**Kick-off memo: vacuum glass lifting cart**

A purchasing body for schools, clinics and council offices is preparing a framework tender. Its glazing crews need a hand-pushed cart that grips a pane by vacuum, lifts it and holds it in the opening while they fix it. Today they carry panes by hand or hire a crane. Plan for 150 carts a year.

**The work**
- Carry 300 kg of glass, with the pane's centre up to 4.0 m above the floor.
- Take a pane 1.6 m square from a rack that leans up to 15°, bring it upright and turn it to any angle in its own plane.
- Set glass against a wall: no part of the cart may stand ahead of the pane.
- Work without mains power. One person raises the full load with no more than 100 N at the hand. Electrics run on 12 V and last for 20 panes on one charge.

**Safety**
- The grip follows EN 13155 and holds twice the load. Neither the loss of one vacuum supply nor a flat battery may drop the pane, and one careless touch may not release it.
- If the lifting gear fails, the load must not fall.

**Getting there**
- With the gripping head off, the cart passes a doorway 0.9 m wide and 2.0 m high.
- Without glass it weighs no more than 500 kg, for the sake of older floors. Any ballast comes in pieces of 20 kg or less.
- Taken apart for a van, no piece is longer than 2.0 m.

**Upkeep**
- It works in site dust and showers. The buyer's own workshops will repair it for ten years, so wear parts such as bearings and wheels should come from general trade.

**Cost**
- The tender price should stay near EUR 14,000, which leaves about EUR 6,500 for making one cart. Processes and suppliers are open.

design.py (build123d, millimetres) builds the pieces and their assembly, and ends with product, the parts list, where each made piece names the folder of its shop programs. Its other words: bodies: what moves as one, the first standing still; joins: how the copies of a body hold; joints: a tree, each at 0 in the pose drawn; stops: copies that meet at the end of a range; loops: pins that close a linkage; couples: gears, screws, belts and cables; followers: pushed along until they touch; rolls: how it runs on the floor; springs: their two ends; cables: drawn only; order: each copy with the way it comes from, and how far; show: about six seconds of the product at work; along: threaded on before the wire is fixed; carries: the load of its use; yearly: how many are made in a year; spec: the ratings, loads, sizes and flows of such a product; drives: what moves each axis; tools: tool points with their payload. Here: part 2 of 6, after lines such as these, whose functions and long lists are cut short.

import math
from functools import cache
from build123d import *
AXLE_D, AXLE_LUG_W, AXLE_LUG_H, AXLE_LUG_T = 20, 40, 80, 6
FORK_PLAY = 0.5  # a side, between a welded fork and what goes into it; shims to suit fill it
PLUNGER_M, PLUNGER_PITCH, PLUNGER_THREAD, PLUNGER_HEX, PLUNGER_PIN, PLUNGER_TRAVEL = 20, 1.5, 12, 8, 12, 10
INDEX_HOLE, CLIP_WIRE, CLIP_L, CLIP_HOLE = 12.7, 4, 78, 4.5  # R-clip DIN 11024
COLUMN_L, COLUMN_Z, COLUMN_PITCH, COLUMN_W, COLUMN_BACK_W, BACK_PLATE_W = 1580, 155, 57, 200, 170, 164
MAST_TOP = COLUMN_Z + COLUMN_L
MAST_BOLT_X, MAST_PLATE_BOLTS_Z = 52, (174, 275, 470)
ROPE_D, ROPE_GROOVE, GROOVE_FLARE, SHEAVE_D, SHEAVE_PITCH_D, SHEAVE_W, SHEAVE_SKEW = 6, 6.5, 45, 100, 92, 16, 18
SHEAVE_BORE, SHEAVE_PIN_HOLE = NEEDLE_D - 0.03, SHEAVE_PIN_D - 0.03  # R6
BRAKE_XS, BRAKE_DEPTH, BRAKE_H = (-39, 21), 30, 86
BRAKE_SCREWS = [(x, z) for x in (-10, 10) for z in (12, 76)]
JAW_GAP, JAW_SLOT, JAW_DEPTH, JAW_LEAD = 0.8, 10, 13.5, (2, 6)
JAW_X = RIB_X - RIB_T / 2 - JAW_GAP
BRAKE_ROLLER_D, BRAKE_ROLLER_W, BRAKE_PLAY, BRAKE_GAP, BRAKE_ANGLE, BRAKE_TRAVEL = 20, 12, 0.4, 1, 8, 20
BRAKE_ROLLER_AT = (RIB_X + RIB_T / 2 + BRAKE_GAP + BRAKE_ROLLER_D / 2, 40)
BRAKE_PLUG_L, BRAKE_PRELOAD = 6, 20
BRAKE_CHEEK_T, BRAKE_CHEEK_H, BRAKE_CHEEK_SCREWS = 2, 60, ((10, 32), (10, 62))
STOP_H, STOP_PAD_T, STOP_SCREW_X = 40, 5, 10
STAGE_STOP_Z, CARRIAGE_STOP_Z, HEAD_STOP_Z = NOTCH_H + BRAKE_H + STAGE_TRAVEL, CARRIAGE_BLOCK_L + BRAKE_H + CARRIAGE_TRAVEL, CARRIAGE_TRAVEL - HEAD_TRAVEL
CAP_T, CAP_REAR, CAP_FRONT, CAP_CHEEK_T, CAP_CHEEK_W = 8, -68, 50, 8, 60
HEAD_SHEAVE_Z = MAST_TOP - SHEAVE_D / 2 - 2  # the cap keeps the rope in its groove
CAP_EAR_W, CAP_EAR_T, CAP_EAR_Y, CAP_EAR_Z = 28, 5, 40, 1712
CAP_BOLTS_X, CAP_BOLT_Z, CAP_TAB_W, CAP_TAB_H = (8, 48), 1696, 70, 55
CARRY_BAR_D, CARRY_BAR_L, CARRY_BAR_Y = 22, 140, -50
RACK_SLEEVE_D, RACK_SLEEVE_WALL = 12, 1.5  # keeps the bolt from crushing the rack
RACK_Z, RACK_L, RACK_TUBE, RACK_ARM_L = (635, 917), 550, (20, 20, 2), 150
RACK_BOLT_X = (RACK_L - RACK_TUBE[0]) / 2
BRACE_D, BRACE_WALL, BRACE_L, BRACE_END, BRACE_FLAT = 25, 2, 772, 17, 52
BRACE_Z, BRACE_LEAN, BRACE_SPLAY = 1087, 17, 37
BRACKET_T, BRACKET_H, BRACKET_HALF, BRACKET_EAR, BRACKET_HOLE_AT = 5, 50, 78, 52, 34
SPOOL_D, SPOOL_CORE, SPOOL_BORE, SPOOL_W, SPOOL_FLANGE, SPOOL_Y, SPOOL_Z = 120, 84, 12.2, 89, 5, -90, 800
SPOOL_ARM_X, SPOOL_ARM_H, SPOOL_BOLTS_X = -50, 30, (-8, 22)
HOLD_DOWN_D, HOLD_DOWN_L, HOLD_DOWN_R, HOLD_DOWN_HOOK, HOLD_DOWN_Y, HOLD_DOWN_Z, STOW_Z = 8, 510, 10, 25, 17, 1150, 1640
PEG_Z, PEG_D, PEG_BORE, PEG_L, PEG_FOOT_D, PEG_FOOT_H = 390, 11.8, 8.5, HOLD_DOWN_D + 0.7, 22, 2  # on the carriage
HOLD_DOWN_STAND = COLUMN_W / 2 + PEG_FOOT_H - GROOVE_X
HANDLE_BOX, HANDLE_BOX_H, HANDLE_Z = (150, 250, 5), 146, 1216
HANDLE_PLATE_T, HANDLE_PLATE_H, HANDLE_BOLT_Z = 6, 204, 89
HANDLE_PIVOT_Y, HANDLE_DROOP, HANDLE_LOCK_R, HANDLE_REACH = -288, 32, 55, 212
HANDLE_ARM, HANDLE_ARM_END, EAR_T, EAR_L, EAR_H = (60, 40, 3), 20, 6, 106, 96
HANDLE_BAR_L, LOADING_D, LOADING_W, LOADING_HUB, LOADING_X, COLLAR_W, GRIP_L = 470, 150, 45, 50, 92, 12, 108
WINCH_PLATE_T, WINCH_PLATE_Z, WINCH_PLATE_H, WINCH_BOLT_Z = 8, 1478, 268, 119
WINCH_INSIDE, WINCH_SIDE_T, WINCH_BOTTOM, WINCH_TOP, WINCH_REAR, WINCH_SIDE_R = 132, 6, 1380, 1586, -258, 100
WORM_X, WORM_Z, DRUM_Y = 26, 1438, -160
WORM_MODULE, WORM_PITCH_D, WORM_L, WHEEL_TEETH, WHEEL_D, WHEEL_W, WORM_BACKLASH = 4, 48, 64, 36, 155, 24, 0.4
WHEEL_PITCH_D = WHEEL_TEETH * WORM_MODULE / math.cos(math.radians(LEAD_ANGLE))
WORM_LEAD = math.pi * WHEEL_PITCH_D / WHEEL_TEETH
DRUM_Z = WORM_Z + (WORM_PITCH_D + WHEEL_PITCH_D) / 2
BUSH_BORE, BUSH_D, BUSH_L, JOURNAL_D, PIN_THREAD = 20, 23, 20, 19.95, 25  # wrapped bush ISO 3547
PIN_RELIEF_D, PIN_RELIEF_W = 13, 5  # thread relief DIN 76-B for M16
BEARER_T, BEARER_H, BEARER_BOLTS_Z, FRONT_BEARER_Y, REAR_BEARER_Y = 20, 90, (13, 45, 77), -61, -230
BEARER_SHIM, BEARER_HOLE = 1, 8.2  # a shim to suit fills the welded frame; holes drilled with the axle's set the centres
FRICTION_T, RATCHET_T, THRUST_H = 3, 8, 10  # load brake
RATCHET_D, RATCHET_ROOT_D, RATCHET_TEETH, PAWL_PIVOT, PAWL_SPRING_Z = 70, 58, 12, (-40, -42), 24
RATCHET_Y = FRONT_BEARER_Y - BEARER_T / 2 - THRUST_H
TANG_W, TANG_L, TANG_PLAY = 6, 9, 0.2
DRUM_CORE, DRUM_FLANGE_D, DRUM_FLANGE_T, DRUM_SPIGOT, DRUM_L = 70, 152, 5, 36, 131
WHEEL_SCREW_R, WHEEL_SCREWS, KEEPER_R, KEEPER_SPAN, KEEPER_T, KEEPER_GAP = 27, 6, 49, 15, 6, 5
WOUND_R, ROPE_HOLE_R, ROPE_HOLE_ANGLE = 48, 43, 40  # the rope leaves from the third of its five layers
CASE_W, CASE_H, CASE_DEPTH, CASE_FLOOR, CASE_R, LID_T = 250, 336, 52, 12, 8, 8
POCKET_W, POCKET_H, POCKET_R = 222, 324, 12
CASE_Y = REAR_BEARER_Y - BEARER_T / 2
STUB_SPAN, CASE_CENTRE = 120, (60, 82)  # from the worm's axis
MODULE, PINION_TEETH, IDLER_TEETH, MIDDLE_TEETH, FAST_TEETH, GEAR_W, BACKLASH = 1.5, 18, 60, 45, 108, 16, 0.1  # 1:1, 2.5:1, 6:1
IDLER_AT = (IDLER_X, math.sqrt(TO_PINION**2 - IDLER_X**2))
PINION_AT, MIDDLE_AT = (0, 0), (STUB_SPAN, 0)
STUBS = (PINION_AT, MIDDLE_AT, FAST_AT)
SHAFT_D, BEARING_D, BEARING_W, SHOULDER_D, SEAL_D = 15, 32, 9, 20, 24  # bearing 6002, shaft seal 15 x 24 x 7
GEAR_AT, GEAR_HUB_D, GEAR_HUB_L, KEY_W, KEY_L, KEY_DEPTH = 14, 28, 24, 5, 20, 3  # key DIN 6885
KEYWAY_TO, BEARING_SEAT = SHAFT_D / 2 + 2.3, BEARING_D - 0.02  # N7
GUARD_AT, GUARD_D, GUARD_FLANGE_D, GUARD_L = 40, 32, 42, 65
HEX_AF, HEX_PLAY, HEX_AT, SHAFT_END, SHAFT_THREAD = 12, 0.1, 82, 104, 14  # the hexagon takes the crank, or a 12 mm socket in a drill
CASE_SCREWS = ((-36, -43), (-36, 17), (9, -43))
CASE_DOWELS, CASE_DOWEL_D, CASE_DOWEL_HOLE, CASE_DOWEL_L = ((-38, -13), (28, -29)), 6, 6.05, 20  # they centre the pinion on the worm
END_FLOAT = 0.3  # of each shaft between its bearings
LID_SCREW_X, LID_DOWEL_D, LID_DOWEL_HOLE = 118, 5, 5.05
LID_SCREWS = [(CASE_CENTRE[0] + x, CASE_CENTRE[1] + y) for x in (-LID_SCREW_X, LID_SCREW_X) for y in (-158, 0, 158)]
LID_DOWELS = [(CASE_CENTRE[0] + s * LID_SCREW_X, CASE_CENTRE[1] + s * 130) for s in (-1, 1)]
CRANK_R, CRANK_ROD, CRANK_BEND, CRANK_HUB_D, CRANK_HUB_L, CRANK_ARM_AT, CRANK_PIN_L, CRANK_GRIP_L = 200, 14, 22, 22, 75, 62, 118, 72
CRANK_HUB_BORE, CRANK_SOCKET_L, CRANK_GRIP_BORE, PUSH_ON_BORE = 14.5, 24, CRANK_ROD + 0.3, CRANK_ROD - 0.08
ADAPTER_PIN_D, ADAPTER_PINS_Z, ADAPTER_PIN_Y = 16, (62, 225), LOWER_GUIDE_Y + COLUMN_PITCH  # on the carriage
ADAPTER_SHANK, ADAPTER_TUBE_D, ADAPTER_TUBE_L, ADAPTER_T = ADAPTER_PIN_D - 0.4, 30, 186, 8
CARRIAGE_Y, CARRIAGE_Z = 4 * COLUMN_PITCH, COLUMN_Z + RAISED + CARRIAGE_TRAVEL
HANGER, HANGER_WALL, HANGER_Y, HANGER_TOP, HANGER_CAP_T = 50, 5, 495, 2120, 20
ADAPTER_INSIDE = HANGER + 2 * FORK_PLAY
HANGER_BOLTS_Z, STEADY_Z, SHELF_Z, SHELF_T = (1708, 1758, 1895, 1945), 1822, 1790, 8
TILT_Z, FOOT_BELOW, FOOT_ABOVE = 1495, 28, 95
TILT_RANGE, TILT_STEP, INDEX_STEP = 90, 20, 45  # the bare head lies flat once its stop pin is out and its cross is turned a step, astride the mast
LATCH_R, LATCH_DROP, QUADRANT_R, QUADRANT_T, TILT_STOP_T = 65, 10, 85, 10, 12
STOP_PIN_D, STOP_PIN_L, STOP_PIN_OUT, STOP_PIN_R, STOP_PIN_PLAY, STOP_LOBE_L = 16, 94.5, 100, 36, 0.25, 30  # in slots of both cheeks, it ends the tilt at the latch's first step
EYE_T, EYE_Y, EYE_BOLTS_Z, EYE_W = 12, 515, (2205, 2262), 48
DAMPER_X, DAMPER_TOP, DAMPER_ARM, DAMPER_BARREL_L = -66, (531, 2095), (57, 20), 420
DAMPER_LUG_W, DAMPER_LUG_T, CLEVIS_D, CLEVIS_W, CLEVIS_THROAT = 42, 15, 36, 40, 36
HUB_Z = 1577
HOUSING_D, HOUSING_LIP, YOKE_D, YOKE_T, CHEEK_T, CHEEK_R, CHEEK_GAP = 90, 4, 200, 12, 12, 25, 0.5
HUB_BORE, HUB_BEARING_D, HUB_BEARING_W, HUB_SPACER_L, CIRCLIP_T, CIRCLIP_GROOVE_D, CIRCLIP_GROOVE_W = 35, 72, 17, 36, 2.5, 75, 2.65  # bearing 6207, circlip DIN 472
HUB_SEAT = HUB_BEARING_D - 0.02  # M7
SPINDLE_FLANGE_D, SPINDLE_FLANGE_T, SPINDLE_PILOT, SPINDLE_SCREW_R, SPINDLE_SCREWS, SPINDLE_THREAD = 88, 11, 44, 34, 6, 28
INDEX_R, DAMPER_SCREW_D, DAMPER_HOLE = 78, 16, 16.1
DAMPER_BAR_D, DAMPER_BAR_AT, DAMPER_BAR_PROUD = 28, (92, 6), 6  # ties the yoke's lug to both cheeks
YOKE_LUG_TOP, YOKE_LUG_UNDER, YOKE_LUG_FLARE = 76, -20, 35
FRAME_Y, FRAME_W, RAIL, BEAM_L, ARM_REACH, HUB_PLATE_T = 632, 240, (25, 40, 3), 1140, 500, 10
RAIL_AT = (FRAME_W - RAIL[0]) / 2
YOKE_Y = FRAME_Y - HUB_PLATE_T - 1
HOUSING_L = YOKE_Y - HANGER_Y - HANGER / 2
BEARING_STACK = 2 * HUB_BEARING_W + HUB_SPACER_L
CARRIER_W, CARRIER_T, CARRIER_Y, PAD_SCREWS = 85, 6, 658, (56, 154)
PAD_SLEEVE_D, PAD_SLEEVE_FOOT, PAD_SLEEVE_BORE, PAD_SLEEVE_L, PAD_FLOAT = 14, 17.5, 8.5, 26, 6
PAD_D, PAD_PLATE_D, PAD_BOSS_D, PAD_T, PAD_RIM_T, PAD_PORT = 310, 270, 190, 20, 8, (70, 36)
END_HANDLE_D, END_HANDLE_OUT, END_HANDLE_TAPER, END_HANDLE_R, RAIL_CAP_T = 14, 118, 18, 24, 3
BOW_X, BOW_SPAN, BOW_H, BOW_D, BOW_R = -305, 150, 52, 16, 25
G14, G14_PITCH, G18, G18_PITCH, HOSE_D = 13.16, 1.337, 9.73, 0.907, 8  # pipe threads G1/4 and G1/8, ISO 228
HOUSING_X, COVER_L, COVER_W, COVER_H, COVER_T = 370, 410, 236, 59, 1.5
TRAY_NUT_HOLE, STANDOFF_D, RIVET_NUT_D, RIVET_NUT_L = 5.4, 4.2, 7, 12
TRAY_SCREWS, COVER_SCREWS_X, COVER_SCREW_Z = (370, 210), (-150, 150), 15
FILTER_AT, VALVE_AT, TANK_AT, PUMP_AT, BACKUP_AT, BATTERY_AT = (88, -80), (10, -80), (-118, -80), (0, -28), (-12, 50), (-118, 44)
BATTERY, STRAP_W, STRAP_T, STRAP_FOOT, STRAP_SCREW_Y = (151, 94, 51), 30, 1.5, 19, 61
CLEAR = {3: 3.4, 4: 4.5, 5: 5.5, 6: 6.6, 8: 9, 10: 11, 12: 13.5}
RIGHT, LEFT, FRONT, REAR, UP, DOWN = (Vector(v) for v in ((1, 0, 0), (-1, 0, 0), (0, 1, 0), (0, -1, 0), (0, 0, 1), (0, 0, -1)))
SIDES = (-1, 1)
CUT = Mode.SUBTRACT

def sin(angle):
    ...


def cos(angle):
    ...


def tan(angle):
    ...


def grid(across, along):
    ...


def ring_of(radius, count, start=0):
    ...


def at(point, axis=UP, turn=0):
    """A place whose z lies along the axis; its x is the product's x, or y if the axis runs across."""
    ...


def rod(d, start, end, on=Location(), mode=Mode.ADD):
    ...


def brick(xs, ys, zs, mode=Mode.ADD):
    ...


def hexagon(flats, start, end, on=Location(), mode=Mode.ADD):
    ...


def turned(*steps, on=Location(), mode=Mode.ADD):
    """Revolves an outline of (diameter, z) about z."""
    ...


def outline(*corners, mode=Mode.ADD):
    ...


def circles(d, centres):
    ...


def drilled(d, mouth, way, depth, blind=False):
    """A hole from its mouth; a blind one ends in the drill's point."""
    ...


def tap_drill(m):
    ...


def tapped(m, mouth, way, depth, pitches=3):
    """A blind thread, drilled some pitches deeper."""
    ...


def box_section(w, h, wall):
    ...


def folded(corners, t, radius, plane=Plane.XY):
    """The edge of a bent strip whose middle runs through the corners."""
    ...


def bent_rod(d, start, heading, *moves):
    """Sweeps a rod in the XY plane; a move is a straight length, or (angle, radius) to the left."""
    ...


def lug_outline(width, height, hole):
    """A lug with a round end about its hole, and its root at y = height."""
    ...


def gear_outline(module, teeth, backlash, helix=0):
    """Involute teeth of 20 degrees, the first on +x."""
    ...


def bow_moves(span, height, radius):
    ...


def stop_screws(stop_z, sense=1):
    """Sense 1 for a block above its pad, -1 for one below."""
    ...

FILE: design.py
BRAKE_POCKET_D, BRAKE_POCKET_DEPTH = BRAKE_ROLLER_D + BRAKE_PLAY, BRAKE_ROLLER_W + BRAKE_PLAY
BRAKE_POCKET = Pos(*BRAKE_ROLLER_AT) * Rot(0, 0, 90 + BRAKE_ANGLE) * Pos((BRAKE_TRAVEL + BRAKE_PLAY) / 2, 0)
BRAKE_MIDDLE = BRAKE_DEPTH - BRAKE_POCKET_DEPTH / 2


def make_brake_ramp():
    """A caliper astride the rib of the column behind. In a fall the spring lifts the roller against the rib, which rolls it up the ramp
    until the rib is pinched between roller and jaw. The wedge force stays within this block, and loads neither webs nor guides."""
    flare, lead = JAW_LEAD
    with BuildPart() as ramp:
        brick(BRAKE_XS, (0, BRAKE_H), (0, BRAKE_DEPTH))
        with BuildSketch(Plane.XY.offset(BRAKE_DEPTH)):
            outline((JAW_X - flare, 0), (JAW_X, lead), (JAW_X, BRAKE_H - lead), (JAW_X - flare, BRAKE_H), (JAW_X + JAW_SLOT, BRAKE_H), (JAW_X + JAW_SLOT, 0))
        extrude(amount=-JAW_DEPTH, mode=CUT)
        with BuildSketch(Plane.XY.offset(BRAKE_DEPTH)), Locations(BRAKE_POCKET):
            SlotCenterToCenter(BRAKE_TRAVEL, BRAKE_POCKET_D)
        extrude(amount=-BRAKE_POCKET_DEPTH, mode=CUT)
        tapped(5, (BRAKE_ROLLER_AT[0], 0, BRAKE_MIDDLE), FRONT, 2 * BRAKE_PLUG_L)
        drilled(tap_drill(5), (BRAKE_ROLLER_AT[0], 0, BRAKE_MIDDLE), FRONT, BRAKE_ROLLER_AT[1])
        for spot in BRAKE_SCREWS:
            tapped(8, (*spot, 0), UP, 13)
        for spot in BRAKE_CHEEK_SCREWS:
            tapped(3, (*spot, BRAKE_DEPTH), DOWN, 7)
    return ramp.part


def make_brake_cheek():
    with BuildPart() as cheek:
        with BuildSketch(), Locations((BRAKE_XS[1], BRAKE_ROLLER_AT[1] + BRAKE_TRAVEL / 2)):
            RectangleRounded(BRAKE_XS[1] - JAW_X - JAW_SLOT, BRAKE_CHEEK_H, 2, align=(Align.MAX, Align.CENTER))
        extrude(amount=BRAKE_CHEEK_T)
        with Locations(*[(*spot, BRAKE_CHEEK_T) for spot in BRAKE_CHEEK_SCREWS]):  # countersunk for ISO 10642 M3
            CounterSinkHole(CLEAR[3] / 2, 6.8 / 2, counter_sink_angle=90)
    return cheek.part


def make_brake_roller():
    """Straight-knurled; drawn plain"""
    with BuildPart() as roller:
        Cylinder(BRAKE_ROLLER_D / 2, BRAKE_ROLLER_W)
        chamfer(roller.edges().filter_by(GeomType.CIRCLE), 0.5)
    return roller.part


def coil_spring(outer, wire, length):
    with BuildPart() as spring:
        rod(outer, 0, length)
        rod(outer - 2 * wire, 0, length, mode=CUT)
    return spring.part


BRAKE_SPRING = (3.8, 0.25, BRAKE_ROLLER_AT[1] - BRAKE_ROLLER_D / 2 - BRAKE_PLUG_L)  # outside, wire, fitted length


def make_brake_spring():
    return coil_spring(*BRAKE_SPRING)


# Fittings on the fixed column


def make_mast_cap():
    side = COLUMN_W / 2 + FORK_PLAY
    with BuildPart() as cap:
        with BuildSketch() as face:
            outline((-side, CAP_FRONT), (-side, -20), (25 - side, CAP_REAR), (side - 25, CAP_REAR), (side, -20), (side, CAP_FRONT))
            fillet(face.vertices(), 8)
        extrude(amount=CAP_T)
    return cap.part


def make_cap_cheek():
    with BuildPart() as cheek:
        extrude(lug_outline(CAP_CHEEK_W, MAST_TOP - HEAD_SHEAVE_Z, SHEAVE_PIN_HOLE), CAP_CHEEK_T)
    return cheek.part


def make_cap_ear():
    with BuildPart() as ear:
        with BuildSketch():
            Circle(CAP_EAR_W / 2)
            Rectangle(CAP_EAR_W, MAST_TOP + CAP_T / 2 - CAP_EAR_Z, align=(Align.CENTER, Align.MIN))
        extrude(amount=CAP_EAR_T)
    return ear.part


def make_cap_tab():
    with BuildPart() as tab:
        with BuildSketch():
            with Locations((sum(CAP_BOLTS_X) / 2, 0)):
                Rectangle(CAP_TAB_W, CAP_TAB_H, align=(Align.CENTER, Align.MAX))
            circles(CLEAR[8], [(x, CAP_BOLT_Z - MAST_TOP) for x in CAP_BOLTS_X])
        extrude(amount=CAP_T)
    return tab.part


def make_carry_bar():
    with BuildPart() as bar:
        rod(CARRY_BAR_D, 0, CARRY_BAR_L)
    return bar.part


def make_rack_bar():
    with BuildPart() as tube:
        extrude(box_section(*RACK_TUBE), RACK_L / 2, both=True)
        for s in SIDES:
            drilled(RACK_SLEEVE_D + 0.1, (RACK_TUBE[0] / 2, 0, s * MAST_BOLT_X), LEFT, RACK_TUBE[0])
            drilled(CLEAR[6], (0, RACK_TUBE[1] / 2, s * RACK_BOLT_X), REAR, RACK_TUBE[1])
    return tube.part


def make_rack_sleeve():
    """Welded into the bar, and dressed flush."""
    with BuildPart() as tube:
        rod(RACK_SLEEVE_D, 0, RACK_TUBE[0])
        Hole(RACK_SLEEVE_D / 2 - RACK_SLEEVE_WALL)
    return tube.part


def make_rack_arm():
    with BuildPart() as tube:
        extrude(box_section(*RACK_TUBE), RACK_ARM_L)
    return tube.part


def brace_frame(s):
    """The middle of a bracket ear at its hole, the way the ear points, and its outward normal."""
    along = Vector(s * sin(BRACE_SPLAY), -cos(BRACE_SPLAY))
    return Vector(s * BRACKET_HALF, -BRACKET_T / 2) + along * BRACKET_HOLE_AT, along, Vector(s * cos(BRACE_SPLAY), sin(BRACE_SPLAY))


def make_brace_bracket():
    left, right = (Vector(s * BRACKET_HALF, -BRACKET_T / 2) for s in SIDES)
    corners = [left + brace_frame(-1)[1] * BRACKET_EAR, left, right, right + brace_frame(1)[1] * BRACKET_EAR]
    with BuildPart() as bracket:
        extrude(folded(corners, BRACKET_T, BRACKET_T), BRACKET_H / 2, both=True)
        for s in SIDES:
            hole, _, normal = brace_frame(s)
            rod(CLEAR[10], -BRACKET_T, BRACKET_T, at(hole, normal), CUT)
            drilled(CLEAR[8], (s * MAST_BOLT_X, 0, 0), REAR, BRACKET_T)
    return bracket.part


def make_brace():
    """A tube with both ends pressed flat."""
    half, bore = BRACE_L / 2 + BRACE_END, BRACE_D - 2 * BRACE_WALL
    flat_w, flat_at = math.pi * (BRACE_D - BRACE_WALL) / 2 + BRACE_WALL, half - BRACE_FLAT
    round_at = flat_at - 1.2 * BRACE_D
    with BuildPart() as brace:
        for wall, mode in ((0, Mode.ADD), (2 * BRACE_WALL - 0.02, CUT)):
            with BuildSketch(Plane.XY.offset(round_at)) as start:
                SlotOverall(BRACE_D - wall + 0.02, BRACE_D - wall)
            with BuildSketch(Plane.XY.offset(flat_at)):
                SlotOverall(flat_w - wall, 2 * BRACE_WALL - wall)
            loft(ruled=True, mode=mode)
            extrude(start.sketch, -round_at, mode=mode)
        with BuildSketch(Plane.XY.offset(flat_at)):
            SlotOverall(flat_w, 2 * BRACE_WALL)
        extrude(amount=BRACE_FLAT)
        rod(CLEAR[10], -bore, bore, at((0, 0, BRACE_L / 2), FRONT), CUT)
        rod(5, -BRACE_D, 0, at((0, 0, round_at - BRACE_D), FRONT), CUT)  # drains the plating bath
        mirror(about=Plane.XY)
    return brace.part


def make_spool_arm():
    x, y = SPOOL_ARM_X + BRACKET_T / 2, -BRACKET_T / 2
    with BuildPart() as arm:
        extrude(folded([(SPOOL_BOLTS_X[1] + 15, y), (x, y), (x, SPOOL_Y - 17)], BRACKET_T, BRACKET_T), SPOOL_ARM_H / 2, both=True)
        for bolt in SPOOL_BOLTS_X:
            drilled(CLEAR[8], (bolt, 0, 0), REAR, BRACKET_T)
        drilled(10.2, (SPOOL_ARM_X, SPOOL_Y, 0), RIGHT, BRACKET_T)
    return arm.part


def make_spool():
    with BuildPart() as spool:
        turned((SPOOL_BORE, 0), (SPOOL_D - 2, 0), (SPOOL_D, 1), (SPOOL_D, SPOOL_FLANGE), (SPOOL_CORE, SPOOL_FLANGE), (SPOOL_CORE, SPOOL_W - SPOOL_FLANGE),
               (SPOOL_D, SPOOL_W - SPOOL_FLANGE), (SPOOL_D, SPOOL_W - 1), (SPOOL_D - 2, SPOOL_W), (SPOOL_BORE, SPOOL_W))
    return spool.part


HOLD_DOWN_PATH = ((0, HOLD_DOWN_R), 180, (180, HOLD_DOWN_R), (90, HOLD_DOWN_R), HOLD_DOWN_L, (-180, HOLD_DOWN_R), HOLD_DOWN_HOOK)


def make_hold_down_bar():
    """Drawn stowed. For transport it is swung forward onto the carriage's peg; the winch then draws the peg up into the hook, and no stage can slide."""
    with BuildPart() as bar:
        bent_rod(HOLD_DOWN_D, *HOLD_DOWN_PATH)
    return bar.part


def hold_down_stud(stand):
    with BuildPart() as stud:
        turned((PEG_BORE, 0), (PEG_FOOT_D, 0), (PEG_FOOT_D, stand), (PEG_D, stand), (PEG_D, stand + PEG_L), (PEG_BORE, stand + PEG_L))
    return stud.part


def make_hold_down_post():
    return hold_down_stud(HOLD_DOWN_STAND)


def make_hold_down_peg():
    return hold_down_stud(PEG_FOOT_H)


# Push handle


def make_handle_plate():
    with BuildPart() as plate:
        with BuildSketch():
            RectangleRounded(BACK_PLATE_W, HANDLE_PLATE_H, 6)
            circles(CLEAR[8], grid(2 * MAST_BOLT_X, 2 * HANDLE_BOLT_Z))
        extrude(amount=HANDLE_PLATE_T)
    return plate.part


def make_handle_box():
    with BuildPart() as tube:
        extrude(box_section(*HANDLE_BOX), HANDLE_BOX_H / 2, both=True)
    return tube.part


def make_handle_ear():
    with BuildPart() as ear:
        with BuildSketch() as face:
            with Locations((-HANDLE_PLATE_T - HANDLE_BOX[1] - HANDLE_PIVOT_Y, 0)):
                Rectangle(EAR_L, EAR_H, align=(Align.MAX, Align.CENTER))
            fillet(face.vertices().group_by(Axis.X)[0], 6)
            circles(CLEAR[10], [(0, 0)] + [(-HANDLE_LOCK_R * cos(a), HANDLE_LOCK_R * sin(a)) for a in (-HANDLE_DROOP, 0, HANDLE_DROOP)])
        extrude(amount=EAR_T)
    return ear.part


def make_handle_arm():
    with BuildPart() as tube:
        extrude(Pos(0, 0, -HANDLE_ARM_END) * box_section(*HANDLE_ARM), HANDLE_REACH + 2 * HANDLE_ARM_END)
        for d, z in ((CLEAR[10], 0), (CLEAR[10], HANDLE_LOCK_R), (AXLE_D + 0.2, HANDLE_REACH)):
            drilled(d, (HANDLE_ARM[0] / 2, 0, z), LEFT, HANDLE_ARM[0])
    return tube.part


def make_handle_bar():
    with BuildPart() as bar:
        rod(AXLE_D, -HANDLE_BAR_L / 2, HANDLE_BAR_L / 2)
    return bar.part


# Worm winch


def make_winch_plate():
    with BuildPart() as plate:
        with BuildSketch():
            RectangleRounded(BACK_PLATE_W, WINCH_PLATE_H, 6)
            circles(CLEAR[8], grid(2 * MAST_BOLT_X, 2 * WINCH_BOLT_Z))
            with Locations((0, COLUMN_Z + stop_screws(STAGE_STOP_Z)[0][1] - WINCH_PLATE_Z)):  # room for the stop's screw heads
                SlotCenterToCenter(2 * STOP_SCREW_X, 18, mode=CUT)
        extrude(amount=WINCH_PLATE_T)
    return plate.part


BEARER_BOLTS = [(y, WINCH_BOTTOM + z) for y in (FRONT_BEARER_Y, REAR_BEARER_Y) for z in BEARER_BOLTS_Z]
PAWL_AT = Vector(WORM_X + PAWL_PIVOT[0], RATCHET_Y, WORM_Z + PAWL_PIVOT[1])
PAWL_SPRING_AT = Vector(-WINCH_INSIDE / 2, RATCHET_Y - RATCHET_T / 2, PAWL_AT.Z + PAWL_SPRING_Z)
PAWL_BACK, PAWL_SEAT, PAWL_BORE = 10, 3, 8.2
PAWL_SPRING = (7, 0.6, PAWL_AT.X - PAWL_BACK + PAWL_SEAT - PAWL_SPRING_AT.X)


def winch_side(rear, spring_screws, key_holes=()):
    """Drawn about the drum's axis."""
    with BuildPart() as plate:
        with BuildSketch() as face:
            with Locations((rear - DRUM_Y, WINCH_BOTTOM - DRUM_Z)):
                Rectangle(-WINCH_PLATE_T - rear, WINCH_TOP - WINCH_BOTTOM, align=Align.MIN)
            fillet(face.vertices().group_by(Axis.X)[0].sort_by(Axis.Y)[-1], WINCH_SIDE_R)
            fillet(face.vertices().group_by(Axis.X)[0].sort_by(Axis.Y)[0], 6)
            Circle(BUSH_BORE / 2, mode=CUT)
            circles(BEARER_HOLE, [(y - DRUM_Y, z - DRUM_Z) for y, z in BEARER_BOLTS])
            for spot in key_holes:  # a hex key reaches the rope keeper through these
                circles(8, [spot])
            for screw in spring_screws:
                circles(5, [(screw.Y - DRUM_Y, screw.Z - DRUM_Z)])
        extrude(amount=WINCH_SIDE_T)
    return plate.part


def make_left_winch_side():
    return winch_side(WINCH_REAR, [PAWL_SPRING_AT])


def make_right_winch_side():
    return winch_side(CASE_Y + 0.5, [], KEEPER_SCREWS)


def bearer(*holes):
    """A bar between the winch's sides that carries one bush of the worm; drawn about the worm's axis."""
    bottom, ends = WINCH_BOTTOM - WORM_Z, (BEARER_SHIM - WINCH_INSIDE / 2 - WORM_X, WINCH_INSIDE / 2 - WORM_X)
    with BuildPart() as bar:
        brick(ends, (bottom, bottom + BEARER_H), (-BEARER_T / 2, BEARER_T / 2))
        with Locations((0, 0, BEARER_T / 2)):
            CounterSinkHole(BUSH_D / 2, BUSH_D / 2 + 0.5, counter_sink_angle=90)
        for d, spots in holes:
            with Locations(*spots):
                Hole(d / 2)
        for s, end in zip(SIDES, ends):
            for z in BEARER_BOLTS_Z:
                tapped(8, (end, bottom + z, 0), LEFT * s, 17)
    return bar.part


def make_front_bearer():
    return bearer((6, [PAWL_PIVOT]))


def make_rear_bearer():
    return bearer((8, CASE_SCREWS), (CASE_DOWEL_D, CASE_DOWELS))


def make_bearer_shim():
    with BuildPart() as shim:
        with BuildSketch():
            Rectangle(BEARER_T, BEARER_H, align=(Align.CENTER, Align.MIN))
            circles(CLEAR[8], [(0, z) for z in BEARER_BOLTS_Z])
        extrude(amount=BEARER_SHIM)
    return shim.part


WORM_TIP_D, WORM_ROOT_D = WORM_PITCH_D + 2 * WORM_MODULE, WORM_PITCH_D - 2.5 * WORM_MODULE
WORM_ROOT_W = WORM_LEAD / 2 - 2.5 * WORM_MODULE * tan(20)
WORM_END, WORM_COLLAR, WORM_COLLAR_W, WORM_NECK = DRUM_Y - CASE_Y - 1, DRUM_Y - RATCHET_Y + RATCHET_T + FRICTION_T, 8, 32
WORM_NOSE, WORM_SHOULDER = DRUM_Y - FRONT_BEARER_Y - BEARER_T / 2, DRUM_Y - REAR_BEARER_Y - BEARER_T / 2 - 0.3
WORM_HARD_L, WORM_BEVEL = 44, 6  # the turns that the wheel touches are hardened; the bevel takes off the feather edges


def worm_blank():
    """z runs rearward from the drum's axis; the collar presses the friction disc."""
    half = WORM_L / 2
    with BuildPart() as blank:
        rod(JOURNAL_D, WORM_NOSE, WORM_END)
        chamfer(blank.edges().filter_by(GeomType.CIRCLE), 1)
        rod(WORM_NECK, WORM_COLLAR, WORM_SHOULDER)
        rod(WORM_TIP_D, WORM_COLLAR, WORM_COLLAR + WORM_COLLAR_W)
        turned((0, -half), (WORM_ROOT_D - 1, -half), (WORM_TIP_D, WORM_BEVEL - half), (WORM_TIP_D, half - WORM_BEVEL), (WORM_ROOT_D - 1, half), (0, half))
    return blank.part


def make_worm():
    root, over = WORM_ROOT_D / 2, WORM_TIP_D / 2 + 0.5
    mouth = WORM_ROOT_W / 2 + (over - root) * tan(20)
    with BuildPart() as groove:
        with BuildLine():
            turn = Helix(WORM_LEAD, WORM_LEAD, WORM_PITCH_D / 2)
        with BuildSketch(Plane.XZ):
            outline((root, -WORM_ROOT_W / 2), (over, -mouth), (over, mouth), (root, WORM_ROOT_W / 2))
        sweep(path=turn, is_frenet=True)
    with BuildPart() as worm:
        add(worm_blank(), rotation=(0, 0, 45))
        for k in range(-3, 3):
            add(Pos(0, 0, k * WORM_LEAD) * groove.part, mode=CUT)
        brick((-TANG_W / 2, TANG_W / 2), (-JOURNAL_D, JOURNAL_D), (WORM_END - TANG_L, WORM_END), CUT)  # takes the pinion's tang
    return worm.part


KEEPER_SCREWS = [(KEEPER_R + s * KEEPER_SPAN / 2, 0) for s in SIDES]


def wheel_gap(z):
    """The gap that the worm's hob generates in a plane of the wheel; in that plane the hob is a rack that rolls on the pitch circle."""
    worm_r, wheel_r, advance = WORM_PITCH_D / 2, WHEEL_PITCH_D / 2, WORM_LEAD / 2 / math.pi
    root, crest = WORM_ROOT_D / 2 - 0.5, math.sqrt((worm_r + 1.25 * WORM_MODULE) ** 2 - z**2)

    def generated(side, height, touching=True):
        r = math.hypot(height, z)
        rack = side * (WORM_LEAD / 4 + WORM_BACKLASH / 2 - (r - worm_r) * tan(20)) + advance * math.atan2(z, height)
        across = (height - worm_r) / (side * tan(20) * height / r + advance * z / r**2) if touching else 0
        return Vector(worm_r + wheel_r - height, across).rotate(Axis.Z, math.degrees((rack - across) / wheel_r))

    with BuildSketch(Plane.XY.offset(z)) as gap:
        with BuildLine():
            left, right = [Spline([generated(s, root + (crest - root) * k / 5) for k in range(6)]) for s in SIDES]
            add([left, right])
            Polyline(left @ 1, *[generated(s, crest, False) for s in SIDES], right @ 1)
            Line(left @ 0, right @ 0)
        make_face()
    return gap.sketch


def make_worm_wheel():
    """Throated: it wraps a sixth of the worm, and the teeth touch along lines."""
    with BuildPart() as gap:
        loft([wheel_gap((WHEEL_W + 1) * k / 4) for k in range(-2, 3)])
    with BuildPart() as wheel:
        Cylinder(WHEEL_D / 2, WHEEL_W)
        Torus(DRUM_Z - WORM_Z, WORM_PITCH_D / 2 - WORM_MODULE, mode=CUT)
        with PolarLocations(0, WHEEL_TEETH, 180 / WHEEL_TEETH):
            add(gap.part, mode=CUT)
        Hole(DRUM_SPIGOT / 2)
        with PolarLocations(WHEEL_SCREW_R, WHEEL_SCREWS, 30):
            Hole(CLEAR[8] / 2)
        with Locations(*KEEPER_SCREWS):  # the rope keeper's screws come out this way
            Hole(10.5 / 2)
    return wheel.part


def make_drum_barrel():
    end, seat, spigot = DRUM_L / 2, WORM_X - WHEEL_W / 2, DRUM_SPIGOT - 0.04
    with BuildPart() as barrel:
        turned((BUSH_D + 1, -end), (DRUM_CORE - 1, -end), (DRUM_CORE, 0.5 - end), (DRUM_CORE, seat), (spigot, seat), (spigot, end - 1), (spigot - 2, end), (BUSH_D + 1, end), (BUSH_D, end - 0.5), (BUSH_D, 0.5 - end))
        for x, y in ring_of(WHEEL_SCREW_R, WHEEL_SCREWS, 30):
            tapped(8, (x, y, seat), DOWN, 14)
    return barrel.part


def make_drum_flange():
    """Its seam is dressed flush."""
    with BuildPart() as flange:
        with BuildSketch():
            Circle(DRUM_FLANGE_D / 2)
            Circle(DRUM_CORE / 2 + 0.1, mode=CUT)
            circles(5, KEEPER_SCREWS)
            circles(ROPE_D + 3, ring_of(ROPE_HOLE_R, 1, ROPE_HOLE_ANGLE))  # the rope's end passes to its keeper
        extrude(amount=DRUM_FLANGE_T)
    return flange.part


def make_rope_keeper():
    with BuildPart() as keeper:
        with BuildSketch():
            RectangleRounded(KEEPER_SPAN + 11, 20, 4)
            circles(CLEAR[5], [(s * KEEPER_SPAN / 2, 0) for s in SIDES])
        extrude(amount=KEEPER_T)
    return keeper.part


def headed_pin(head_d, head_h, grip):
    """A 20 mm pin whose M16 nut seats on its shoulder."""
    with BuildPart() as pin:
        turned((0, head_h), (head_d - 4, head_h), (head_d, head_h - 2), (head_d, 0), (JOURNAL_D, 0), (JOURNAL_D, 0.5 - grip), (JOURNAL_D - 1, -grip), (PIN_RELIEF_D, -grip),
               (PIN_RELIEF_D, -grip - PIN_RELIEF_W), (16, -grip - PIN_RELIEF_W), (16, 1.5 - grip - PIN_THREAD), (13, -grip - PIN_THREAD), (0, -grip - PIN_THREAD))
    return pin.part


DRUM_AXLE_GRIP, TILT_PIN_GRIP = WINCH_INSIDE + 2 * WINCH_SIDE_T, HANGER + 2 * (CHEEK_GAP + CHEEK_T)


def make_drum_axle():
    return headed_pin(44, 14, DRUM_AXLE_GRIP)


def make_friction_disc():
    """Greased bronze. At the rated load it holds 7 N m against the 5.7 with which a frictionless worm would run back; lowering takes 8.5 N m, lifting 13."""
    with BuildPart() as disc:
        rod(WORM_TIP_D, 0, FRICTION_T)
        Hole(BUSH_BORE / 2 + 0.15)
    return disc.part


def make_ratchet_wheel():
    roots, tips = ring_of(RATCHET_ROOT_D / 2, RATCHET_TEETH), ring_of(RATCHET_D / 2, RATCHET_TEETH)
    lands = ring_of(RATCHET_D / 2, RATCHET_TEETH, -3)
    with BuildPart() as wheel:
        with BuildSketch():
            outline(*[corner for tooth in zip(lands, tips, roots) for corner in tooth])
            Circle(BUSH_BORE / 2 + 0.15, mode=CUT)
        extrude(amount=RATCHET_T)
    return wheel.part


def make_pawl():
    nose, top = -PAWL_PIVOT[0] - RATCHET_ROOT_D / 2, -PAWL_PIVOT[1]
    with BuildPart() as pawl:
        with BuildSketch():
            Circle(PAWL_BACK)
            outline((-PAWL_BACK, 0), (3, 0), (3, top - 12), (nose - 0.5, top - 2), (nose, top), (4 - PAWL_BACK, top), (-PAWL_BACK, top - 4))
            Circle(PAWL_BORE / 2, mode=CUT)
        extrude(amount=RATCHET_T + 2)
        drilled(PAWL_SPRING[0] + 0.5, (-PAWL_BACK, PAWL_SPRING_Z, RATCHET_T / 2 + 1), RIGHT, PAWL_SEAT, blind=True)
    return pawl.part


def make_pawl_spring():
    return coil_spring(*PAWL_SPRING)

# Gearbox


def make_gear_case():
    with BuildPart() as case:
        with BuildSketch(), Locations(CASE_CENTRE):
            RectangleRounded(CASE_W, CASE_H, CASE_R)
        extrude(amount=CASE_DEPTH)
        with BuildSketch(Plane.XY.offset(CASE_FLOOR)), Locations(CASE_CENTRE):
            RectangleRounded(POCKET_W, POCKET_H, POCKET_R)
        extrude(amount=CASE_DEPTH, mode=CUT)
        for centre in STUBS:  # bearing seats, relieved under the inner rings
            rod(BEARING_SEAT, CASE_FLOOR - BEARING_W, CASE_FLOOR, Pos(*centre), CUT)
            rod(SEAL_D, 0 if centre == PINION_AT else CASE_FLOOR - BEARING_W - 0.5, CASE_FLOOR, Pos(*centre), CUT)
        drilled(SHAFT_D, (*IDLER_AT, CASE_FLOOR), DOWN, CASE_FLOOR)
        for spot in CASE_SCREWS:
            drilled(CLEAR[8], (*spot, CASE_FLOOR), DOWN, CASE_FLOOR)
        for spot in CASE_DOWELS:
            drilled(CASE_DOWEL_HOLE, (*spot, CASE_FLOOR), DOWN, CASE_FLOOR)
        for spot in LID_SCREWS:
            tapped(6, (*spot, CASE_DEPTH), DOWN, 14)
        for spot in LID_DOWELS:
            drilled(LID_DOWEL_D, (*spot, CASE_DEPTH), DOWN, 10, blind=True)
    return case.part


def make_gear_lid():
    with BuildPart() as lid:
        with BuildSketch():
            with Locations(CASE_CENTRE):
                RectangleRounded(CASE_W, CASE_H, CASE_R)
            circles(GUARD_D, STUBS)
            circles(CLEAR[6], LID_SCREWS)
            circles(LID_DOWEL_HOLE, LID_DOWELS)
        extrude(amount=LID_T)
    return lid.part


def make_stub_guard():
    """Pressed through the lid from inside; it holds a bearing and a seal, and shrouds the hexagon."""
    flange, seat = CASE_DEPTH - GUARD_AT, GUARD_D + 0.04
    with BuildPart() as guard:
        turned((BEARING_D + 1, 0), (GUARD_FLANGE_D, 0), (GUARD_FLANGE_D, flange), (seat, flange), (seat, flange + LID_T), (GUARD_D - 0.4, flange + LID_T + 1), (GUARD_D - 0.4, GUARD_L - 1),
               (GUARD_D - 2.4, GUARD_L), (SEAL_D, GUARD_L), (SEAL_D, BEARING_W + END_FLOAT), (BEARING_SEAT, BEARING_W + END_FLOAT), (BEARING_SEAT, 0.5))
    return guard.part


SHAFT_NOSE = CASE_FLOOR - BEARING_W
HEX_TURNED_D = 13.5


def shaft_blank(nose, *middle):
    with BuildPart() as blank:
        turned((0, nose), (SHAFT_D - 1, nose), (SHAFT_D, nose + 0.5), (SHAFT_D, CASE_FLOOR), *middle, (SHAFT_D, HEX_AT - 1.5), (HEX_TURNED_D, HEX_AT),
               (HEX_TURNED_D, SHAFT_END - 1), (HEX_TURNED_D - 2, SHAFT_END), (0, SHAFT_END))
        tapped(6, (0, 0, SHAFT_END), DOWN, SHAFT_THREAD)
    return blank.part


def hexagon_flats():
    with BuildSketch(Plane.XY.offset(HEX_AT)) as waste:
        Circle(SHAFT_D)
        RegularPolygon((HEX_AF - HEX_PLAY) / 2, 6, major_radius=False, mode=CUT)
    extrude(waste.sketch, SHAFT_END - HEX_AT, mode=CUT)


def input_shaft_blank():
    return shaft_blank(SHAFT_NOSE, (SHOULDER_D, CASE_FLOOR), (SHOULDER_D, GEAR_AT), (SHAFT_D, GEAR_AT))


KEY_AT = GEAR_AT + GEAR_HUB_L / 2


def make_input_shaft():
    with BuildPart() as shaft:
        add(input_shaft_blank())
        hexagon_flats()
        with BuildSketch(Plane.YZ.offset(SHAFT_D / 2 - KEY_DEPTH)), Locations((0, KEY_AT)):
            SlotOverall(KEY_L, KEY_W, rotation=90)
        extrude(amount=KEY_W, mode=CUT)
    return shaft.part


def pinion_blank(d=MODULE * (PINION_TEETH + 2)):
    return shaft_blank(-TANG_L, (SHOULDER_D, CASE_FLOOR), (SHOULDER_D, GEAR_AT), (d, GEAR_AT), (d, GEAR_AT + GEAR_W), (SHOULDER_D, GEAR_AT + GEAR_W), (SHOULDER_D, GUARD_AT), (SHAFT_D, GUARD_AT))


def make_pinion_shaft():
    with BuildPart() as shaft:
        add(pinion_blank(SHOULDER_D + 1))
        extrude(Pos(0, 0, GEAR_AT) * gear_outline(MODULE, PINION_TEETH, BACKLASH), GEAR_W, UP)
        hexagon_flats()
        for s in SIDES:
            brick((s * (TANG_W - TANG_PLAY) / 2, s * SHAFT_D), (-SHAFT_D, SHAFT_D), (-TANG_L, 0), CUT)
    return shaft.part


def gear_blank(teeth, bore=SHAFT_D, width=GEAR_W, hub=GEAR_HUB_L):
    with BuildPart() as blank:
        rod(MODULE * (teeth + 2), 0, width)
        if hub:
            rod(GEAR_HUB_D, 0, hub)
        chamfered_bore(bore, hub or width)
    return blank.part


def chamfered_bore(d, length):
    turned((0, 0), (d + 1, 0), (d, 0.5), (d, length - 0.5), (d + 1, length), (0, length), mode=CUT)


def keyed_gear(teeth):
    with BuildPart() as gear:
        extrude(gear_outline(MODULE, teeth, BACKLASH), GEAR_W, UP)
        rod(GEAR_HUB_D, 0, GEAR_HUB_L)
        chamfered_bore(SHAFT_D, GEAR_HUB_L)
        brick((0, KEYWAY_TO), (-KEY_W / 2, KEY_W / 2), (0, GEAR_HUB_L), CUT)
    return gear.part


def make_middle_gear():
    return keyed_gear(MIDDLE_TEETH)


def make_fast_gear():
    return keyed_gear(FAST_TEETH)


IDLER_W, IDLER_SEAT = 2 * BEARING_W, GEAR_AT - 1


def make_idler_gear():
    with BuildPart() as gear:
        extrude(gear_outline(MODULE, IDLER_TEETH, BACKLASH), IDLER_W, UP)
        chamfered_bore(BEARING_SEAT, IDLER_W)
    return gear.part


def make_idler_stud():
    end, spigot = IDLER_SEAT + IDLER_W, SHAFT_D + 0.04  # pressed in with retaining compound
    with BuildPart() as stud:
        turned((0, 0.5), (spigot - 1, 0.5), (spigot, 1.5), (spigot, CASE_FLOOR), (SHOULDER_D, CASE_FLOOR), (SHOULDER_D, IDLER_SEAT), (SHAFT_D, IDLER_SEAT), (SHAFT_D, end - 0.5), (SHAFT_D - 1, end), (0, end))
        tapped(6, (0, 0, end), DOWN, SHAFT_THREAD)
    return stud.part


def crank_hub_blank():
    with BuildPart() as blank:
        rod(CRANK_HUB_D, 0, CRANK_HUB_L)
        chamfer(blank.edges().filter_by(GeomType.CIRCLE), 1)
        rod(CRANK_HUB_BORE, CRANK_SOCKET_L, CRANK_HUB_L, mode=CUT)
    return blank.part


def make_crank_hub():
    with BuildPart() as hub:
        add(crank_hub_blank())
        hexagon(HEX_AF, 0, CRANK_SOCKET_L, mode=CUT)
    return hub.part


CRANK_PATH = ((CRANK_HUB_D / 2, 0), 0, CRANK_R - CRANK_HUB_D / 2 - CRANK_BEND, (90, CRANK_BEND), CRANK_PIN_L - CRANK_BEND)


def make_crank_arm():
    with BuildPart() as arm:
        bent_rod(CRANK_ROD, *CRANK_PATH)
    return arm.part


def make_crank_grip():
    with BuildPart() as grip:
        turned((CRANK_GRIP_BORE, 0), (20, 0), (27, CRANK_GRIP_L - 24), (27, CRANK_GRIP_L), (CRANK_GRIP_BORE, CRANK_GRIP_L))
    return grip.part


# Adapter and hanger


ADAPTER_REACH = HANGER_Y - CARRIAGE_Y - ADAPTER_PIN_Y


def make_adapter_side():
    """Drawn from the line of the pins and the foot of the carriage; three ears reach along the hanger."""
    low, high = ADAPTER_PINS_Z
    under, spine, root, tip = SHELF_Z + SHELF_T - CARRIAGE_Z, ADAPTER_REACH - 62, ADAPTER_REACH - HANGER / 2, ADAPTER_REACH + 20
    a, b, c, d = (z - CARRIAGE_Z for z in HANGER_BOLTS_Z)
    steady = STEADY_Z - CARRIAGE_Z
    with BuildPart() as plate:
        with BuildSketch() as face:
            outline((-28, under), (spine, under), (spine, a - 24), (tip, a - 24), (tip, b + 24), (root, b + 24), (root, steady - 16), (tip - 4, steady - 16), (tip - 4, steady + 16),
                    (root, steady + 16), (root, c - 24), (tip, c - 24), (tip, d + 24), (spine, d + 24), (28, high + 28), (-28, high + 28))
            fillet(face.vertices(), 5)
            circles(ADAPTER_TUBE_D + 0.2, [(0, low), (0, high)])
            circles(CLEAR[10], [(ADAPTER_REACH, z) for z in (a, b, c, d)])
            circles(8, [(ADAPTER_REACH, steady)])
        extrude(amount=ADAPTER_T)
    return plate.part


def make_adapter_tube():
    with BuildPart() as tube:
        rod(ADAPTER_TUBE_D, -ADAPTER_TUBE_L / 2, ADAPTER_TUBE_L / 2)
        Hole(ADAPTER_PIN_D / 2)
    return tube.part


def make_adapter_shelf():
    with BuildPart() as shelf:
        with BuildSketch():
            with Locations((0, 32)):
                RectangleRounded(130, ADAPTER_REACH - 32, 10, align=(Align.CENTER, Align.MIN))
            with Locations((0, ADAPTER_REACH - 70)):
                RectangleRounded(ADAPTER_INSIDE + 2 * ADAPTER_T + 0.4, 100, 3, align=(Align.CENTER, Align.MIN), mode=CUT)
        extrude(amount=SHELF_T)
    return shelf.part


def make_adapter_pin():
    shank, end = ADAPTER_SHANK, -COLUMN_W - 26
    with BuildPart() as pin:
        turned((0, 5), (22, 5), (24, 4), (24, 0), (shank, 0), (shank, end + 4), (shank - 4, end), (0, end))
        drilled(CLIP_HOLE, (0, -ADAPTER_PIN_D / 2, -COLUMN_W - CLIP_HOLE / 2), FRONT, ADAPTER_PIN_D)
    return pin.part


def make_hanger_tube():
    start = TILT_Z + FOOT_ABOVE
    with BuildPart() as tube:
        extrude(box_section(HANGER, HANGER, HANGER_WALL), HANGER_TOP - start)
        for z in HANGER_BOLTS_Z:
            drilled(CLEAR[10], (HANGER / 2, 0, z - start), LEFT, HANGER)
    return tube.part


def latch_at(tilt):
    """Where the tilt latch stands, seen along the tilt pin."""
    return -LATCH_R * cos(tilt - LATCH_DROP), LATCH_R * sin(tilt - LATCH_DROP)


def make_tilt_stop():
    """Under the hanger's foot; the damper bar meets it when the head lies flat"""
    root, face, bar = HANGER / 2 - 4, DAMPER_BAR_AT[1] - DAMPER_BAR_D / 2, -DAMPER_BAR_AT[0]
    with BuildPart() as stop:
        with BuildSketch():
            outline((-root, -FOOT_BELOW), (root, -FOOT_BELOW), (face, bar + DAMPER_BAR_D / 2), (face, bar - 6), (-root, bar - 6))
        extrude(amount=TILT_STOP_T)
    return stop.part


def make_hanger_foot():
    half = HANGER / 2
    with BuildPart() as foot:
        brick((-half, half), (-half, half), (-FOOT_BELOW, FOOT_ABOVE))
        drilled(BUSH_D, (-half, 0, 0), RIGHT, HANGER)
        drilled(STOP_PIN_D, (-half, 0, STOP_PIN_R), RIGHT, HANGER)
        drilled(INDEX_HOLE, (-half, *latch_at(TILT_RANGE)), RIGHT, PLUNGER_TRAVEL + 2, blind=True)
    return foot.part


def make_latch_quadrant():
    with BuildPart() as quadrant:
        with BuildSketch():
            Circle(QUADRANT_R)
            with Locations((-HANGER / 2, -FOOT_BELOW)):
                Rectangle(QUADRANT_R, 2 * QUADRANT_R, align=(Align.MAX, Align.MIN), mode=Mode.INTERSECT)
            circles(INDEX_HOLE, [latch_at(k * TILT_STEP) for k in range(3)])
        extrude(amount=QUADRANT_T)
    return quadrant.part


def make_hanger_cap():
    with BuildPart() as cap:
        with BuildSketch() as face:
            outline((32, -32), (32, 58), (DAMPER_X - 27, 58), (DAMPER_X - 27, 4), (-32, -32))
            fillet(face.vertices(), 6)
            circles(8, [(12, -10)])  # vent
        extrude(amount=HANGER_CAP_T)
    return cap.part


def make_damper_lug():
    with BuildPart() as lug:
        extrude(lug_outline(DAMPER_LUG_W, HANGER_TOP - DAMPER_TOP[1], DAMPER_HOLE), DAMPER_LUG_T)
    return lug.part


def make_eye_lug():
    with BuildPart() as lug:
        extrude(lug_outline(EYE_W, EYE_BOLTS_Z[0] - HANGER_TOP - HANGER_CAP_T, CLEAR[12]), EYE_T)
    return lug.part


EYE_LINK_T = 6


def make_eye_link():
    span = EYE_BOLTS_Z[1] - EYE_BOLTS_Z[0]
    with BuildPart() as link:
        with BuildSketch():
            RectangleRounded(EYE_W + 12, span + EYE_W, 18)
            circles(CLEAR[12], [(0, s * span / 2) for s in SIDES])
        extrude(amount=EYE_LINK_T)
    return link.part


# Yoke and spindle


def make_tilt_pin():
    return headed_pin(32, 8, TILT_PIN_GRIP)


CIRCLIP_AT = HOUSING_LIP + BEARING_STACK


def make_hub_housing():
    lip, groove = HUB_BEARING_D - 8, CIRCLIP_AT + CIRCLIP_GROOVE_W
    with BuildPart() as housing:
        turned((lip, 0), (HOUSING_D - 1, 0), (HOUSING_D, 0.5), (HOUSING_D, HOUSING_L - 1), (HOUSING_D - 2, HOUSING_L), (HUB_BEARING_D + 2, HOUSING_L), (HUB_SEAT, HOUSING_L - 1),
               (HUB_SEAT, groove), (CIRCLIP_GROOVE_D, groove), (CIRCLIP_GROOVE_D, CIRCLIP_AT), (HUB_SEAT, CIRCLIP_AT), (HUB_SEAT, HOUSING_LIP), (lip, HOUSING_LIP))
    return housing.part


def make_yoke_flange():
    with BuildPart() as flange:
        with BuildSketch():
            Circle(YOKE_D / 2)
            Circle(HOUSING_D / 2 + 0.1, mode=CUT)
            circles(PLUNGER_M, [(INDEX_R, 0)])
        extrude(amount=YOKE_T)
    return flange.part


FLANGE_BACK = YOKE_Y - YOKE_T - HANGER_Y


def cheek_outline():
    top = HUB_Z - TILT_Z - math.sqrt((HOUSING_D / 2) ** 2 - (HANGER / 2 + CHEEK_GAP) ** 2)
    with BuildSketch() as face:
        outline((0, -CHEEK_R), (FLANGE_BACK - 16, -CHEEK_R), (FLANGE_BACK, -12), (FLANGE_BACK, top), (0, top))
        with Locations(Rot(0, 0, 90 + TILT_STEP / 2) * Pos(STOP_LOBE_L / 2, 0)):
            SlotCenterToCenter(STOP_LOBE_L, 2 * CHEEK_R)
        with BuildLine(mode=Mode.PRIVATE):
            swing = CenterArc((0, 0), STOP_PIN_R, 90 + TILT_STEP - math.degrees(STOP_PIN_PLAY / STOP_PIN_R), -TILT_STEP - 2)
        SlotArc(swing, STOP_PIN_D + 2 * STOP_PIN_PLAY, mode=CUT)
        circles(DAMPER_BAR_D + 0.2, [DAMPER_BAR_AT])
        circles(26, [DAMPER_ARM])  # a socket reaches the clevis's nut
    return face.sketch


def make_plain_cheek():
    with BuildPart() as cheek:
        extrude(cheek_outline(), CHEEK_T)
        Hole(BUSH_BORE / 2)
    return cheek.part


def make_latch_cheek():
    with BuildPart() as cheek:
        with BuildSketch():
            add(cheek_outline())
            with Locations(Rot(0, 0, LATCH_DROP) * Pos(-LATCH_R / 2, 0)):
                SlotCenterToCenter(LATCH_R, 2 * CHEEK_R)
            circles(BUSH_BORE, [(0, 0)])
            circles(PLUNGER_M, [latch_at(0)])
        extrude(amount=CHEEK_T)
    return cheek.part


def make_yoke_lug():
    """Stands on the flange and on the damper bar; the rod's clevis lies astride it."""
    with BuildPart() as lug:
        with BuildSketch():
            with BuildLine():
                nose = CenterArc(DAMPER_ARM, DAMPER_LUG_W / 2, 90 + YOKE_LUG_FLARE, 180 - 2 * YOKE_LUG_FLARE)
                Polyline(nose @ 1, (DAMPER_BAR_AT[0] - 8, YOKE_LUG_UNDER), (FLANGE_BACK - 8, YOKE_LUG_UNDER), (FLANGE_BACK, YOKE_LUG_UNDER + 8), (FLANGE_BACK, YOKE_LUG_TOP), nose @ 0)
            make_face()
            circles(DAMPER_BAR_D + 0.2, [DAMPER_BAR_AT])
            circles(DAMPER_HOLE, [DAMPER_ARM])
        extrude(amount=DAMPER_LUG_T)
    return lug.part


def make_damper_bar():
    with BuildPart() as bar:
        rod(DAMPER_BAR_D, -TILT_PIN_GRIP / 2 - DAMPER_BAR_PROUD, -DAMPER_X + DAMPER_LUG_T / 2 + DAMPER_BAR_PROUD)
        chamfer(bar.edges().filter_by(GeomType.CIRCLE), 1)
    return bar.part


SPINDLE_SHOULDER = FRAME_Y - YOKE_Y + HOUSING_LIP


def make_spindle():
    end, pilot = SPINDLE_SHOULDER + BEARING_STACK - 0.5, SPINDLE_PILOT - 0.2
    with BuildPart() as spindle:
        turned((0, -SPINDLE_FLANGE_T), (SPINDLE_FLANGE_D - 2, -SPINDLE_FLANGE_T), (SPINDLE_FLANGE_D, 1 - SPINDLE_FLANGE_T), (SPINDLE_FLANGE_D, 0), (pilot, 0), (pilot, SPINDLE_SHOULDER),
               (HUB_BORE, SPINDLE_SHOULDER), (HUB_BORE, end - 1), (HUB_BORE - 2, end), (0, end))
        tapped(12, (0, 0, end), DOWN, SPINDLE_THREAD)
        for x, y in ring_of(SPINDLE_SCREW_R, SPINDLE_SCREWS, 30):
            drilled(CLEAR[8], (x, y, -SPINDLE_FLANGE_T), UP, SPINDLE_FLANGE_T)
    return spindle.part


def sleeve(bore, d, length):
    with BuildPart() as ring:
        rod(d, 0, length)
        rod(bore, 0, length, mode=CUT)
    return ring.part


def make_inner_spacer():
    return sleeve(HUB_BORE + 0.2, SPINDLE_PILOT, HUB_SPACER_L)


def make_outer_spacer():
    return sleeve(HUB_BEARING_D - 8, HUB_BEARING_D - 0.2, HUB_SPACER_L)


END_WASHER_T = 5


def make_end_washer():
    return sleeve(CLEAR[12], SPINDLE_PILOT, END_WASHER_T)


# Pad frame


def make_hub_plate():
    with BuildPart() as plate:
        with BuildSketch():
            RectangleRounded(FRAME_W, FRAME_W - 16, 8)
            Circle(SPINDLE_PILOT / 2, mode=CUT)
            circles(8, ring_of(SPINDLE_SCREW_R, SPINDLE_SCREWS, 30))
            circles(INDEX_HOLE, ring_of(INDEX_R, 360 // INDEX_STEP))
        extrude(amount=HUB_PLATE_T)
    return plate.part


def make_beam_rail():
    with BuildPart() as rail:
        extrude(box_section(*RAIL), BEAM_L / 2, both=True)
        for housing, screw in grid(2 * HOUSING_X, TRAY_SCREWS[0]):
            drilled(RIVET_NUT_D, (TRAY_SCREWS[1] / 2 - RAIL_AT, RAIL[1] / 2, housing + screw), REAR, RAIL[2])
        drilled(9, (BATTERY_AT[1] + STRAP_SCREW_Y - RAIL_AT, RAIL[1] / 2, BATTERY_AT[0] - HOUSING_X), REAR, RAIL[2])  # clears the battery strap's nut
    return rail.part


def make_arm_rail():
    with BuildPart() as rail:
        extrude(box_section(*RAIL), ARM_REACH - FRAME_W / 2)
    return rail.part


def make_rail_cap():
    with BuildPart() as cap:
        with BuildSketch():
            RectangleRounded(RAIL[1], FRAME_W, 4)
        extrude(amount=RAIL_CAP_T)
    return cap.part


def make_pad_carrier():
    with BuildPart() as plate:
        with BuildSketch():
            Rectangle(CARRIER_W, FRAME_W - 2 * RAIL[0])
            circles(PAD_SLEEVE_D + 0.5, grid(*PAD_SCREWS))
        extrude(amount=CARRIER_T)
    return plate.part


END_HANDLE_ROOT, END_HANDLE_STUB = 92, 28
END_HANDLE_SIDE = (END_HANDLE_OUT - END_HANDLE_STUB - END_HANDLE_R) / cos(END_HANDLE_TAPER)
END_HANDLE_HALF = [END_HANDLE_STUB, (END_HANDLE_TAPER, END_HANDLE_R), END_HANDLE_SIDE, (90 - END_HANDLE_TAPER, END_HANDLE_R)]
END_HANDLE_PATH = ((0, -END_HANDLE_ROOT), 0, *END_HANDLE_HALF, 2 * (END_HANDLE_ROOT - END_HANDLE_R - END_HANDLE_SIDE * sin(END_HANDLE_TAPER)), *END_HANDLE_HALF[::-1])
BOW_PATH = ((BOW_SPAN / 2, 0), 90, *bow_moves(BOW_SPAN, BOW_H, BOW_R))


def make_end_handle():
    with BuildPart() as handle:
        bent_rod(END_HANDLE_D, *END_HANDLE_PATH)
    return handle.part


def make_bow_handle():
    with BuildPart() as handle:
        bent_rod(BOW_D, *BOW_PATH)
    return handle.part


def make_pad_plate():
    """Its face lies on z = 0."""
    with BuildPart() as plate:
        turned((0, 0), (PAD_PLATE_D - 1, 0), (PAD_PLATE_D, 0.5), (PAD_PLATE_D, PAD_RIM_T - 1), (PAD_PLATE_D - 2, PAD_RIM_T), (PAD_PLATE_D - 30, PAD_RIM_T), (PAD_BOSS_D, PAD_T), (0, PAD_T))
        for x, y in grid(*PAD_SCREWS):
            tapped(8, (x, y, PAD_T), DOWN, 14, pitches=2)
        drilled(G14, (*PAD_PORT, PAD_T), DOWN, PAD_T)
    return plate.part


PAD_SPRING = (22, 2, PAD_SLEEVE_L - CARRIER_T)


def make_pad_sleeve():
    """Clamped to the pad by its screw, it takes the pane's weight in bending, and slides in the carrier as far as its shoulder."""
    with BuildPart() as post:
        rod(PAD_SLEEVE_D, 0, PAD_SLEEVE_L)
        chamfer(post.edges().sort_by(Axis.Z)[-1], 0.5)
        rod(PAD_SLEEVE_FOOT, 0, PAD_SPRING[2] - PAD_FLOAT)
        Hole(PAD_SLEEVE_BORE / 2)
    return post.part


def make_pad_spring():
    return coil_spring(*PAD_SPRING)
